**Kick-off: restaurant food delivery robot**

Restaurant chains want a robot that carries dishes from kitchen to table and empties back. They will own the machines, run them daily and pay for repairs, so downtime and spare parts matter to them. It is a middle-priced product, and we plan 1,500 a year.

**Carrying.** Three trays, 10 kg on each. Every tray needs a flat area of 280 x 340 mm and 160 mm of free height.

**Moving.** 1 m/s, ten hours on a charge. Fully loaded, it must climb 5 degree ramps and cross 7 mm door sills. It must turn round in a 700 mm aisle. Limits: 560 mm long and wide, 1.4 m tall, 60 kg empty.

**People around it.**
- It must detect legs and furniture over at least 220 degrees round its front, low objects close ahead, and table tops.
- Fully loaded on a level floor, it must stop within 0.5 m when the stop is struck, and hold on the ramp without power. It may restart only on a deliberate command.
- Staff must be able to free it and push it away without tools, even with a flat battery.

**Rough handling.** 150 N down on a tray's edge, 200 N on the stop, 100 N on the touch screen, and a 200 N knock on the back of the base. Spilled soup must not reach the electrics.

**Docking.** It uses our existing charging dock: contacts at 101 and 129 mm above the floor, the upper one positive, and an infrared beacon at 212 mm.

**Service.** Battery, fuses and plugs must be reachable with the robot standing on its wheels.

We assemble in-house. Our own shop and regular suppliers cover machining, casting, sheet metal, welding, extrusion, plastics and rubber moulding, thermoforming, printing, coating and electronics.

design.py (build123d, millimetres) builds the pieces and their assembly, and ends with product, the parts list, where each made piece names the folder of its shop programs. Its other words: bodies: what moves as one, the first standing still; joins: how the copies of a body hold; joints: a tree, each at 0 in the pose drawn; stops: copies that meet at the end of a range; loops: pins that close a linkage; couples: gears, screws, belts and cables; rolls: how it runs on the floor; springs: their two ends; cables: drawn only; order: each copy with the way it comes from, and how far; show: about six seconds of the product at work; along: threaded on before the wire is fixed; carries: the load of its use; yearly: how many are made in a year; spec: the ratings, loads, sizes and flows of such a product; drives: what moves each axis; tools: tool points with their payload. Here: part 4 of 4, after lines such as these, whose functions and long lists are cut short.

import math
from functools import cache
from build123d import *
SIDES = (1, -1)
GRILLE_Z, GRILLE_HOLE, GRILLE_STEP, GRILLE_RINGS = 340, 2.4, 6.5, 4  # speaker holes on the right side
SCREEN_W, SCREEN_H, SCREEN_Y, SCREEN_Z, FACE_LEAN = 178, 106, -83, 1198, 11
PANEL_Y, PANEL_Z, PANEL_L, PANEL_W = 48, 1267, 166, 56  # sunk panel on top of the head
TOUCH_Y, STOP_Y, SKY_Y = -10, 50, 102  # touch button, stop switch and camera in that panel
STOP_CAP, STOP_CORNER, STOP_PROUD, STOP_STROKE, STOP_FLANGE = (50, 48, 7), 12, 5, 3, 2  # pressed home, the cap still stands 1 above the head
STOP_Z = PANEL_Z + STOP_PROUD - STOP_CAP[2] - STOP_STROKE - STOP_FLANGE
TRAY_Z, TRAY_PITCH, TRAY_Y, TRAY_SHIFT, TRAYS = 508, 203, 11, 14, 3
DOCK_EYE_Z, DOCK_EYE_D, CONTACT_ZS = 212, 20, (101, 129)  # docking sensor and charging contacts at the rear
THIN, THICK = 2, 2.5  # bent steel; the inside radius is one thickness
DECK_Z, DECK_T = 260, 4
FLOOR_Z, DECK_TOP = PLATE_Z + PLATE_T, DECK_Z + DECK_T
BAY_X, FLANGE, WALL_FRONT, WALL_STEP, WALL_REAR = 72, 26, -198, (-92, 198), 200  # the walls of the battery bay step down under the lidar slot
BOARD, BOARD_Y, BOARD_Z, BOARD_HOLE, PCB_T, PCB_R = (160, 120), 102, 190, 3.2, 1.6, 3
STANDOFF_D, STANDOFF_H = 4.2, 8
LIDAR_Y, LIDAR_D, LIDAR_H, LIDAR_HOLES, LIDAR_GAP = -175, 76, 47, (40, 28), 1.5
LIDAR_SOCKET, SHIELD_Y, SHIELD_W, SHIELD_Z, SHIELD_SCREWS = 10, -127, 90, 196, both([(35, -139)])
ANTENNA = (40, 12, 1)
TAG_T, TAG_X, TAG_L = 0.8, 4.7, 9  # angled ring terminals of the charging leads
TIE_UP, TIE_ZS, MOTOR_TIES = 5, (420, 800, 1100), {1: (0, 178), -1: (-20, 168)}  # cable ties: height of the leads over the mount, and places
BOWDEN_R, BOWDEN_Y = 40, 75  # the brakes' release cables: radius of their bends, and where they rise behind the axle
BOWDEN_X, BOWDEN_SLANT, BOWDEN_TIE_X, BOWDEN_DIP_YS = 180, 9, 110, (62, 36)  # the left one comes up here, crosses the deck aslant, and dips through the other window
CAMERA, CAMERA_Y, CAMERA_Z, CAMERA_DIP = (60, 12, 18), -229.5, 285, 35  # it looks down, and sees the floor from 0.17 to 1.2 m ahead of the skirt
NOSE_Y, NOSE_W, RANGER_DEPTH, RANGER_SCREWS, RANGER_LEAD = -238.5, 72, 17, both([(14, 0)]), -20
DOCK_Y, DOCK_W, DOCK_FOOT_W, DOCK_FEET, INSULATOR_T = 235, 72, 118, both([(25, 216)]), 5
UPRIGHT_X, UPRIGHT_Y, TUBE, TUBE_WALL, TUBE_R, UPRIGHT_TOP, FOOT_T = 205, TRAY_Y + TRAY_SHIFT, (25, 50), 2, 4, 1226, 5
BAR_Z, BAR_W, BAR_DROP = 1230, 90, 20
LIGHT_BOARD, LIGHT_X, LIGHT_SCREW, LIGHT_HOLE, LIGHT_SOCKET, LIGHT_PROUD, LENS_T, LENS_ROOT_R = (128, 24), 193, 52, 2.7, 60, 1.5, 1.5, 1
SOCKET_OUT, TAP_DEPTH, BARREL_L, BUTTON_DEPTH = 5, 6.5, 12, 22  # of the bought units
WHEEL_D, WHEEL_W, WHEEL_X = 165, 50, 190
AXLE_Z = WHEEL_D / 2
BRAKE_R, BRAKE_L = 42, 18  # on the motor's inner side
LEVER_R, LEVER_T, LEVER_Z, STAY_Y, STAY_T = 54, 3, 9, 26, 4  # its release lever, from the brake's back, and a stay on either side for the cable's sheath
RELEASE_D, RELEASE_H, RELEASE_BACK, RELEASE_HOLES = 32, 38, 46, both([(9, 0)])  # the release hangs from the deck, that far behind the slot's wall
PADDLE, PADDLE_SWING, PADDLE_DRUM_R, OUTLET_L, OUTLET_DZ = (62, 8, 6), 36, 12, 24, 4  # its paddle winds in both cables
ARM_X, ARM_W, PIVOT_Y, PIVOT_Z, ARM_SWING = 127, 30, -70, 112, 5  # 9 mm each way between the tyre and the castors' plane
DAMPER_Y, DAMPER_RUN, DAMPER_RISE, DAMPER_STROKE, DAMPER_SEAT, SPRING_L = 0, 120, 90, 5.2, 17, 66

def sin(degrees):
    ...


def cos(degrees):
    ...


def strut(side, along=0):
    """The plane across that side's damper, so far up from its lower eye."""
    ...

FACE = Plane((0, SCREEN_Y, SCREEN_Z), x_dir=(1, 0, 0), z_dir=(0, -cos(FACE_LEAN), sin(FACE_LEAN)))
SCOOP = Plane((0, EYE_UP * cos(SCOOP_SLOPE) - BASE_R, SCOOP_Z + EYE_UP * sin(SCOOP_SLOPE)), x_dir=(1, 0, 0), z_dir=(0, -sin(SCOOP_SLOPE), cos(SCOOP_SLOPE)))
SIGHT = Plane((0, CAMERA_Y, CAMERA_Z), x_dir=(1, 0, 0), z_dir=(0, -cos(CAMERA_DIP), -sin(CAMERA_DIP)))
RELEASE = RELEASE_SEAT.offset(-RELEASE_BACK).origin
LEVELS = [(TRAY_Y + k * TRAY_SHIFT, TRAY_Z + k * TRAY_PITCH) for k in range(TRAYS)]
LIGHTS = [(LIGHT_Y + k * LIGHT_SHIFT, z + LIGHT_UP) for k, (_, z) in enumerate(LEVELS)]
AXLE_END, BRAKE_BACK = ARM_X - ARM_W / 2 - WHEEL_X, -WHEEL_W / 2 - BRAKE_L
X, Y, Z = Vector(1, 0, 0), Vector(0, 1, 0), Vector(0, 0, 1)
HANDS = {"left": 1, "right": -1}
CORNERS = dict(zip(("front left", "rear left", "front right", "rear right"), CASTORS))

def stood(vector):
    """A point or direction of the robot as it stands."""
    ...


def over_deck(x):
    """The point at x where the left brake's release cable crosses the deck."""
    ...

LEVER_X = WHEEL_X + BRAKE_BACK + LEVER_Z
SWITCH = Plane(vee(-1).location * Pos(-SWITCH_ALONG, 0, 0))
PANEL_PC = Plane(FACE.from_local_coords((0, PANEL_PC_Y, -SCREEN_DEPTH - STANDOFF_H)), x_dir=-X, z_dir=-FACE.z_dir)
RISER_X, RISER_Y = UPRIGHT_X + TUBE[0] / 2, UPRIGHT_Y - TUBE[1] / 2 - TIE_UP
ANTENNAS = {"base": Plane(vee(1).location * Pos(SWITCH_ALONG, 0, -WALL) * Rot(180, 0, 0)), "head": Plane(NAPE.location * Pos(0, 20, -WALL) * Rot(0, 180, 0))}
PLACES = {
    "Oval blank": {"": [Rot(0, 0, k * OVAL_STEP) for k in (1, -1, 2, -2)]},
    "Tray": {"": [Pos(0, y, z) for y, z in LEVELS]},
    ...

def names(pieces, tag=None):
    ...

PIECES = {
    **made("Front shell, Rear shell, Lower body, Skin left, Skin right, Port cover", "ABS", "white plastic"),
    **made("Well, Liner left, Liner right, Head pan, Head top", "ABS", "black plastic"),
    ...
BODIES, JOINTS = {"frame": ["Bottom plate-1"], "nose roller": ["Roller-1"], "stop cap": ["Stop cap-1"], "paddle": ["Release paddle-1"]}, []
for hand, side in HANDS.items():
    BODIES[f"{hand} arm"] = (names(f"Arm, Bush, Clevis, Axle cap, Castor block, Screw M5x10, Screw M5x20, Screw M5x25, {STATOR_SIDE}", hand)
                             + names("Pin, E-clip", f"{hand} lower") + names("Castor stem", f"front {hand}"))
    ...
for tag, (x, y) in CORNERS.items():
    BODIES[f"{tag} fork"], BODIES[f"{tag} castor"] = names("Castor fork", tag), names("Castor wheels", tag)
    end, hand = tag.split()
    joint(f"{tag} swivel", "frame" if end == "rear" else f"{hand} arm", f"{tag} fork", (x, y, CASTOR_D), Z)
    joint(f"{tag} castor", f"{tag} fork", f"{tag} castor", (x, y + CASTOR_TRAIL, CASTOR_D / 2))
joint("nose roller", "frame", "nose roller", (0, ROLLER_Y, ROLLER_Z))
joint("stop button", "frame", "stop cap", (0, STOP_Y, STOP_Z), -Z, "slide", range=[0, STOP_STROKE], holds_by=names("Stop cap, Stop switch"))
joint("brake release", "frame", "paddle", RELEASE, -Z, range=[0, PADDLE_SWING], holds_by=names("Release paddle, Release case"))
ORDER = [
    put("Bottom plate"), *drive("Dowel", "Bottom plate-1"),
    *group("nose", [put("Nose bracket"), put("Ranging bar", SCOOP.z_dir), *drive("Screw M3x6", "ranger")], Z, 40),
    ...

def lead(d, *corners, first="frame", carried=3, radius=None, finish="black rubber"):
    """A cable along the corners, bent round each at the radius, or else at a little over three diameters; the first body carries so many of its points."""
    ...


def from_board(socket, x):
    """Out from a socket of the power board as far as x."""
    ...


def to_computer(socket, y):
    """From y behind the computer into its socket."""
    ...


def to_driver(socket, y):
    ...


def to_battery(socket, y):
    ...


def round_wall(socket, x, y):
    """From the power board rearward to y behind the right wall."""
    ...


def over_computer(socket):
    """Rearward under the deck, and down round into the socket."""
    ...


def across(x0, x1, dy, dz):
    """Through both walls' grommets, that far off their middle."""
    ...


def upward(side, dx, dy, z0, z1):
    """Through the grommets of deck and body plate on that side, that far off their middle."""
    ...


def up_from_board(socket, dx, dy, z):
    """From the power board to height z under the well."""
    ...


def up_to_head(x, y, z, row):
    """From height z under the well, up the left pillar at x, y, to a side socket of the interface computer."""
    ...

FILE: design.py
def from_panel(y, x):
    """From a unit in the head's top to an upper socket of the interface computer."""
    end, low = PANEL_PC.from_local_coords((-x, 29, 4)), BAR_Z + 4
    return (0, y, PANEL_Z - BUTTON_DEPTH), (0, y, low), (x, end.Y, low), end


def up_right_pillar(socket, dx, dy, out):
    """From the power board up the right pillar, so far outside its middle, and in under the crossbar."""
    x, low, high = -RISER_X - out, 324 - out, 1195 + out
    return *up_from_board(socket, dx, dy, low), (-150, RISER_Y, low), (x, RISER_Y, low), (x, RISER_Y, high), (-180, RISER_Y, high), (-150, UPRIGHT_Y, high)


def light_chain(hand, side):
    sockets = [[(side * (LIGHT_X + PCB_T), y + end * LIGHT_SOCKET, z), (side * 214, y + end * LIGHT_SOCKET, z)] for y, z in LIGHTS for end in (-1, 1)]
    x, y, _ = sockets[0][1]
    return [lead(3, *up_from_board(f"{hand} lights", 5 - 2 * side, -6, 314), (side * 130, y, 314), (x, y, 314), *sockets[0][::-1]),
            lead(3, *sockets[1], *sockets[3][::-1]), lead(3, *sockets[2], *sockets[4][::-1])]


def motor_lead(hand, side, loop, *onward):
    """Out of the axle, and in a slack loop to its tie on the wall; loop: the height of its knee, and y before and after the tie."""
    (knee, before, after), z, x = loop, MOTOR_TIES[side][1], side * (BAY_X + THIN + TIE_UP)
    return lead(7, (side * (WHEEL_X + AXLE_END), 0, AXLE_Z), (side * 88, 0, AXLE_Z), (side * 88, 0, knee), (x, before, 134), (x, before, z), (x, after, z),
                *onward, *to_driver(hand, 55), first=f"{hand} arm")


def brake_lead(hand, side, *onward):
    start, way = Vector(side * (WHEEL_X + BRAKE_BACK + 2.5), 0, AXLE_Z), Vector(0, sin(50), cos(50))
    return lead(3, start + way * BRAKE_R, start + way * (BRAKE_R + 45), *onward, first=f"{hand} arm")


def bowden(hand, side):
    """The sheath from the brake's rear stay to the release, and the wire in it from the brake's lever to the paddle's drum."""
    x, z, drum = side * LEVER_X, AXLE_Z + LEVER_R, RELEASE + (PADDLE_DRUM_R, 0, side * OUTLET_DZ)
    dip = [(drum.X, y, level) for y, level in zip(BOWDEN_DIP_YS, (DECK_TOP + TIE_UP, drum.Z))]
    between = [over_deck(BOWDEN_X), over_deck(drum.X), *dip] if hand == "left" else [(drum.X, BOWDEN_Y, drum.Z)]
    sheath = lead(4, (x, STAY_Y + STAY_T / 2, z), (x, BOWDEN_Y, z), *between, drum + Y * OUTLET_L, first=f"{hand} arm", carried=2, radius=BOWDEN_R)
    wire = [[f"{hand} brake lever", stood((x, 0, z)), stood(Y)], *sheath["through"], ["paddle", stood(RELEASE + X * PADDLE_DRUM_R), stood(-Y)]]
    return sheath, {"d": 1.2, "finish": "stainless steel", "through": wire}


def charge_lead(dz, x, y, z, finish):
    start, out = (point + Z * dz for point in from_board("charge", x))
    return lead(3, start, out, (x, out.Y, 122 + dz), (x, y, 122 + dz), (TAG_X, y, z), (TAG_X, DOCK_Y + INSULATOR_T - TAG_L, z), finish=finish)


ANTENNA_FEED, BAY_LEADS_Z = (2 - ANTENNA[0] / 2, 0, ANTENNA[2]), DECK_Z - LIDAR_SOCKET
SWITCH_BACK = SWITCH.from_local_coords((0, 0, -BUTTON_DEPTH - 11))
CABLES = [
    lead(8, *round_wall("battery", -130, 211), *to_battery("power", 211), finish="red rubber"),
    charge_lead(-2.5, -107, 206, CONTACT_ZS[0], "black rubber"),  # minus: pin 1 of the XT30 to the lower contact
    charge_lead(2.5, -112, 206, CONTACT_ZS[1], "red rubber"),  # plus: pin 2 to the upper contact
    lead(8, *from_board("drives", -130), (-152, 0, 190), *across(-152, 99, -1, 5), *to_driver("supply", 55), finish="red rubber"),
    lead(3, *from_board("enable", -103), *across(-92, 86, 8, 0), (86, 20, 200), *to_driver("enable", 55), finish="yellow rubber"),
    motor_lead("left", 1, (126, -48, 20)),
    motor_lead("right", -1, (115, 12, -50), *across(-106, 99, 0, -5)),
    brake_lead("left", 1, (150, 20, 180), *across(150, -86, -8, 0), (-86, -58, 200), *from_board("left brake", -96)[::-1]),
    brake_lead("right", -1, (-130, 70, 185), *from_board("right brake", -108)[::-1]),
    *bowden("left", 1),
    *bowden("right", -1),
    lead(3, *from_board("release", -125), (-125, 50, 208), (RELEASE.X, RELEASE.Y, 208), (RELEASE.X, RELEASE.Y, DECK_Z - RELEASE_H), finish="yellow rubber"),
    lead(4, *round_wall("computer", -103, 206), *to_computer("supply", 206)),
    lead(4, *round_wall("signal", -103, 213), *to_computer("signal", 213)),
    lead(3, *to_driver("can", 206)[::-1], *to_computer("can", 206)),
    lead(3, *to_battery("data", 206)[::-1], *to_computer("battery", 206)),
    lead(3, *from_board("switch", -100), (SWITCH_BACK.X, SWITCH_BACK.Y, 251), SWITCH_BACK, SWITCH.from_local_coords((0, 0, -BUTTON_DEPTH))),
    lead(3, *up_right_pillar("stop", -5.5, 0, -2), (0, STOP_Y - 6, 1193), (0, STOP_Y - 6, STOP_Z - BUTTON_DEPTH), finish="yellow rubber"),
    lead(3, *up_right_pillar("touch", -1.5, 0, 2), (-40, 16, 1205), (-40, 16, BAR_Z + 4), (0, TOUCH_Y, BAR_Z + 4), (0, TOUCH_Y, PANEL_Z - BUTTON_DEPTH)),
    lead(4, *up_from_board("head", -10, 5, 322), *up_to_head(RISER_X + 3, RISER_Y, 322, 8)),
    lead(5, *to_computer("head", 207)[::-1], (118, 207, 228), *upward(1, -5, 0, 228, 332), *up_to_head(RISER_X - 2.5, RISER_Y, 332, -8)),
    lead(3, (0, LIDAR_Y + LIDAR_D / 2 + SOCKET_OUT, BAY_LEADS_Z), (0, -110, BAY_LEADS_Z), *over_computer("lidar")),
    lead(3, *(SIGHT.from_local_coords((x, 0, CAMERA[1] / 2)) for x in (CAMERA[0] / 2, 52)), (52, 150, 276), *upward(1, 6, -6, 276, 236), (129, 198, 236), (100, 214, 236), *to_computer("camera", 214)),
    lead(3, *(SCOOP.from_local_coords((RANGER_LEAD, v, -12)) for v in (6, 31)), (RANGER_LEAD, -114, 199), *over_computer("ranger")),
    lead(3, (0, DOCK_Y - 6, DOCK_EYE_Z), to_computer("dock", WALL_REAR)[1]),
    lead(3, (-236, -28, GRILLE_Z), (-236, -46, GRILLE_Z), (-170, -46, GRILLE_Z), *upward(-1, 4, 10, GRILLE_Z, 240), (-127, 207, 240), *to_computer("speaker", 207)),
    lead(3, *from_panel(SKY_Y, 22)),
    lead(1.1, ANTENNAS["base"].from_local_coords(ANTENNA_FEED), (60, -104, 240), *over_computer("antenna")),
    lead(1.1, *(PANEL_PC.from_local_coords((x, 8, 4)) for x in (45, 70)), (-70, 150, SCREEN_Z), ANTENNAS["head"].from_local_coords(ANTENNA_FEED)),
    lead(0.5, PANEL_PC.offset(-STANDOFF_H).origin, PANEL_PC.origin),
    *(cable for hand, side in HANDS.items() for cable in light_chain(hand, side)),
]

product = {
    "name": "Restaurant food delivery robot",
    "yearly": 1500,
    "pieces": PIECES,
    "bodies": BODIES,
    "joins": [
        *([*names("Upright, Foot", hand), "weld"] for hand in HANDS),  # MIG fillet all round
        *([bush, *names("Arm", hand), "press"] for hand in HANDS for bush in names("Bush", hand)),
        # Rivet nuts are upset behind the tube's wall
        *([name, *names("Upright", hand), "crimp"] for hand in HANDS for name in names("Rivet nut M5", hand)),
        *([name, *names("Upright", "right"), "crimp"] for name in names("Rivet nut M4")),
        # Clinched before coating: the sheet flows into a groove of the shank
        *([name, sheet, "press"] for sheet in PLACES["Clinch nut"] for name in names("Clinch nut", sheet)),
        *([name, sheet, "press"] for sheet in PLACES["Standoff"] for name in names("Standoff", sheet)),
        *([name, plate, "press"] for plate in PLACES["Dowel"] for name in names("Dowel", plate)),
        # The knurled inserts are melted in
        *([name, f"Tray-{k}", "press"] for k in range(1, TRAYS + 1) for name in names("Insert", f"tray {k}")),
        *([name, "Front shell-1", "glue"] for name in names("Window, Oval blank") + names("Antenna", "base")),
        [*names("Antenna", "head"), "Head top-1", "glue"],
        *([name, "Shelf-1", "glue"] for name in names("Foam strip")),
        *([*names("Tray hoop", tag), "weld"] for tag in PLACES["Tray hoop"]),  # TIG all round at both butts, ground flush: the bore is sealed
        *([half, f"Tray-{k}", "glue"] for k in range(1, TRAYS + 1) for half in names("Tray hoop", f"tray {k}")),  # bedded in polyurethane
        *([name, "Lower body-1", "glue"] for name in names("Well seal, Waist seal")),
        *([name, "Well-1", "glue"] for name in names("Liner seal left, Liner seal right")),
        *([seal, bracket, "glue"] for seal, bracket in zip(names("Bracket seal"), names("Tray bracket"))),
        *([name, *names("Upright", hand), "glue"] for hand in HANDS for name in names("Cable tie", hand)),
        *([name, f"Wall {hand}-1", "glue"] for name, hand in zip(names("Cable tie", "motors"), HANDS)),
        *([name, "Deck-1", "glue"] for name in names("Cable tie", "deck")),
    ],
    "joints": JOINTS,
    "loops": [{"between": [f"{hand} damper rod", f"{hand} arm"], "at": stood(strut(side).origin), "axis": stood(X)} for hand, side in HANDS.items()],
    "couples": [{"follows": f"{hand} brake lever", "drive": "brake release", "ratio": PADDLE_DRUM_R / LEVER_R, "cable": True} for hand in HANDS],
    "stops": [*({"joint": f"{hand} suspension", "at": end * ARM_SWING, "between": names("Damper rod, Damper body", hand)} for hand in HANDS for end in SIDES),
              *({"joint": "stop button", "at": end, "between": names("Stop cap, Stop switch")} for end in (0, STOP_STROKE)),
              *({"joint": "brake release", "at": end, "between": names("Release paddle, Release case")} for end in (0, PADDLE_SWING))],
    "springs": [{"copy": names("Damper spring", hand)[0], "from": [f"{hand} damper rod", stood(strut(side, DAMPER_SEAT).origin)],
                 "to": [f"{hand} damper", stood(strut(side, DAMPER_SEAT + SPRING_L).origin)]} for hand, side in HANDS.items()],
    # Direct drive: 695 degrees a second are 1 m/s. Fully loaded, 5 degrees uphill and 0.3 m/s2 ask 4.5 N m of each
    "drives": [{"joint": f"{hand} wheel", "by": names("Motor stator, Motor magnets", hand), "rated": 5, "peak": 15, "speed": 695, "brake": True} for hand in HANDS],
    "rolls": {"along": stood(-Y), "wheels": [*([f"{hand} wheel", *names("Tyre", hand)] for hand in HANDS), *([f"{tag} castor", *names("Castor wheels", tag)] for tag in CORNERS)]},
    "tools": [{"on": tray, "at": stood((0, y, z)), "payload_kg": 10} for tray, (y, z) in zip(names("Tray"), LEVELS)],
    "carries": [{"on": [tray], "newtons": 98} for tray in names("Tray")],
    # Rails, all from the power board:
    #   25.6 V battery, 35 A fuse, XT60 lead of 2 x 4 mm2; the power switch (2 A fuse) closes the 40 A main relay, which feeds the converters (4 A fuse) and the drive relay.
    #   25.6 V run, 0.7 A, through power switch, stop switch (yellow lead, right pillar), the brake release's contact (yellow lead) and a relay that holds itself:
    #     the drive relay's coil, the driver's enable input, its 22 ohm precharge, and both brakes (6 W each).
    #     Once dropped, that relay stays dropped, however often the stop cap is struck; it is reset by holding the touch button for 2 s while the computer answers.
    #   25.6 V drives, through the main relay and the 40 A drive relay in series: 32 A with both motors at their peak (25 A in the phases) and 1 m/s.
    #     The board's controller closes the drive relay and lifts the brakes once the driver is charged and a new start is given on the screen, and only while the computer answers.
    #     Stop switch, power switch or a lost supply cut the drives and drop the brakes: 97 N stop the full robot, taken at 90 kg, from 1 m/s in 0.46 m, and hold it against the 77 N of 5 degrees.
    #     The paddle in the lidar slot then lifts both brakes by cable, without power or tools, and it can be wheeled away.
    #   29.2 V charge, 7 A, from the two contacts through a 10 A fuse and two blocking diodes side by side.
    #   12 V, 3 A: navigation computer, and interface computer (left pillar).  5 V, 2.2 A: controller, touch button (right pillar), and two chains of three light boards,
    #     whose data the controller sends; the last board's outlet stays free.
    # Servo driver: both hub motors, each by one lead with phases, Hall sensors and encoder; CAN to the navigation computer. Each brake has its own lead to the power board.
    # Navigation computer: lidar, both depth cameras, dock sensor, speaker, antenna, Ethernet to the head, the battery's gauge (charge, current, temperature),
    #   and RS485 to the power board's controller (drive relay, brakes, lights, touch button; the volts of drives, stop loop, run and dock).
    # Interface computer: screen (flat cable), head camera, antenna.
    # The leads' plugs, and the spare length that lets the front shell draw off, are left undrawn
    "cables": CABLES,
    "order": ORDER,
    "show": [
        {"move": {"roll": 900}, "seconds": 2.4},
        {"light": True, "seconds": 0.8},
        {"move": {"roll": 780, **{f"{tag} swivel": 180 for tag in CORNERS}}, "seconds": 1},
        {"move": {"roll": 0}, "seconds": 1.8},
    ],
    "spec": {"size": [500, 500, 1272], "grams": 50600, "volts": 25.6, "watts": 64, "run_hours": 10,
             "loads": [{"on": "Tray-3", "newtons": 150, "way": stood(-Z), "at": stood((0, LEVELS[-1][0] - 190, LEVELS[-1][1]))},
                       {"on": "Stop switch-1", "newtons": 200, "way": stood(-Z), "at": stood((0, STOP_Y, STOP_Z + STOP_FLANGE))},
                       {"on": "Screen-1", "newtons": 100, "way": stood(-FACE.z_dir), "at": stood(FACE.origin)}]},
}
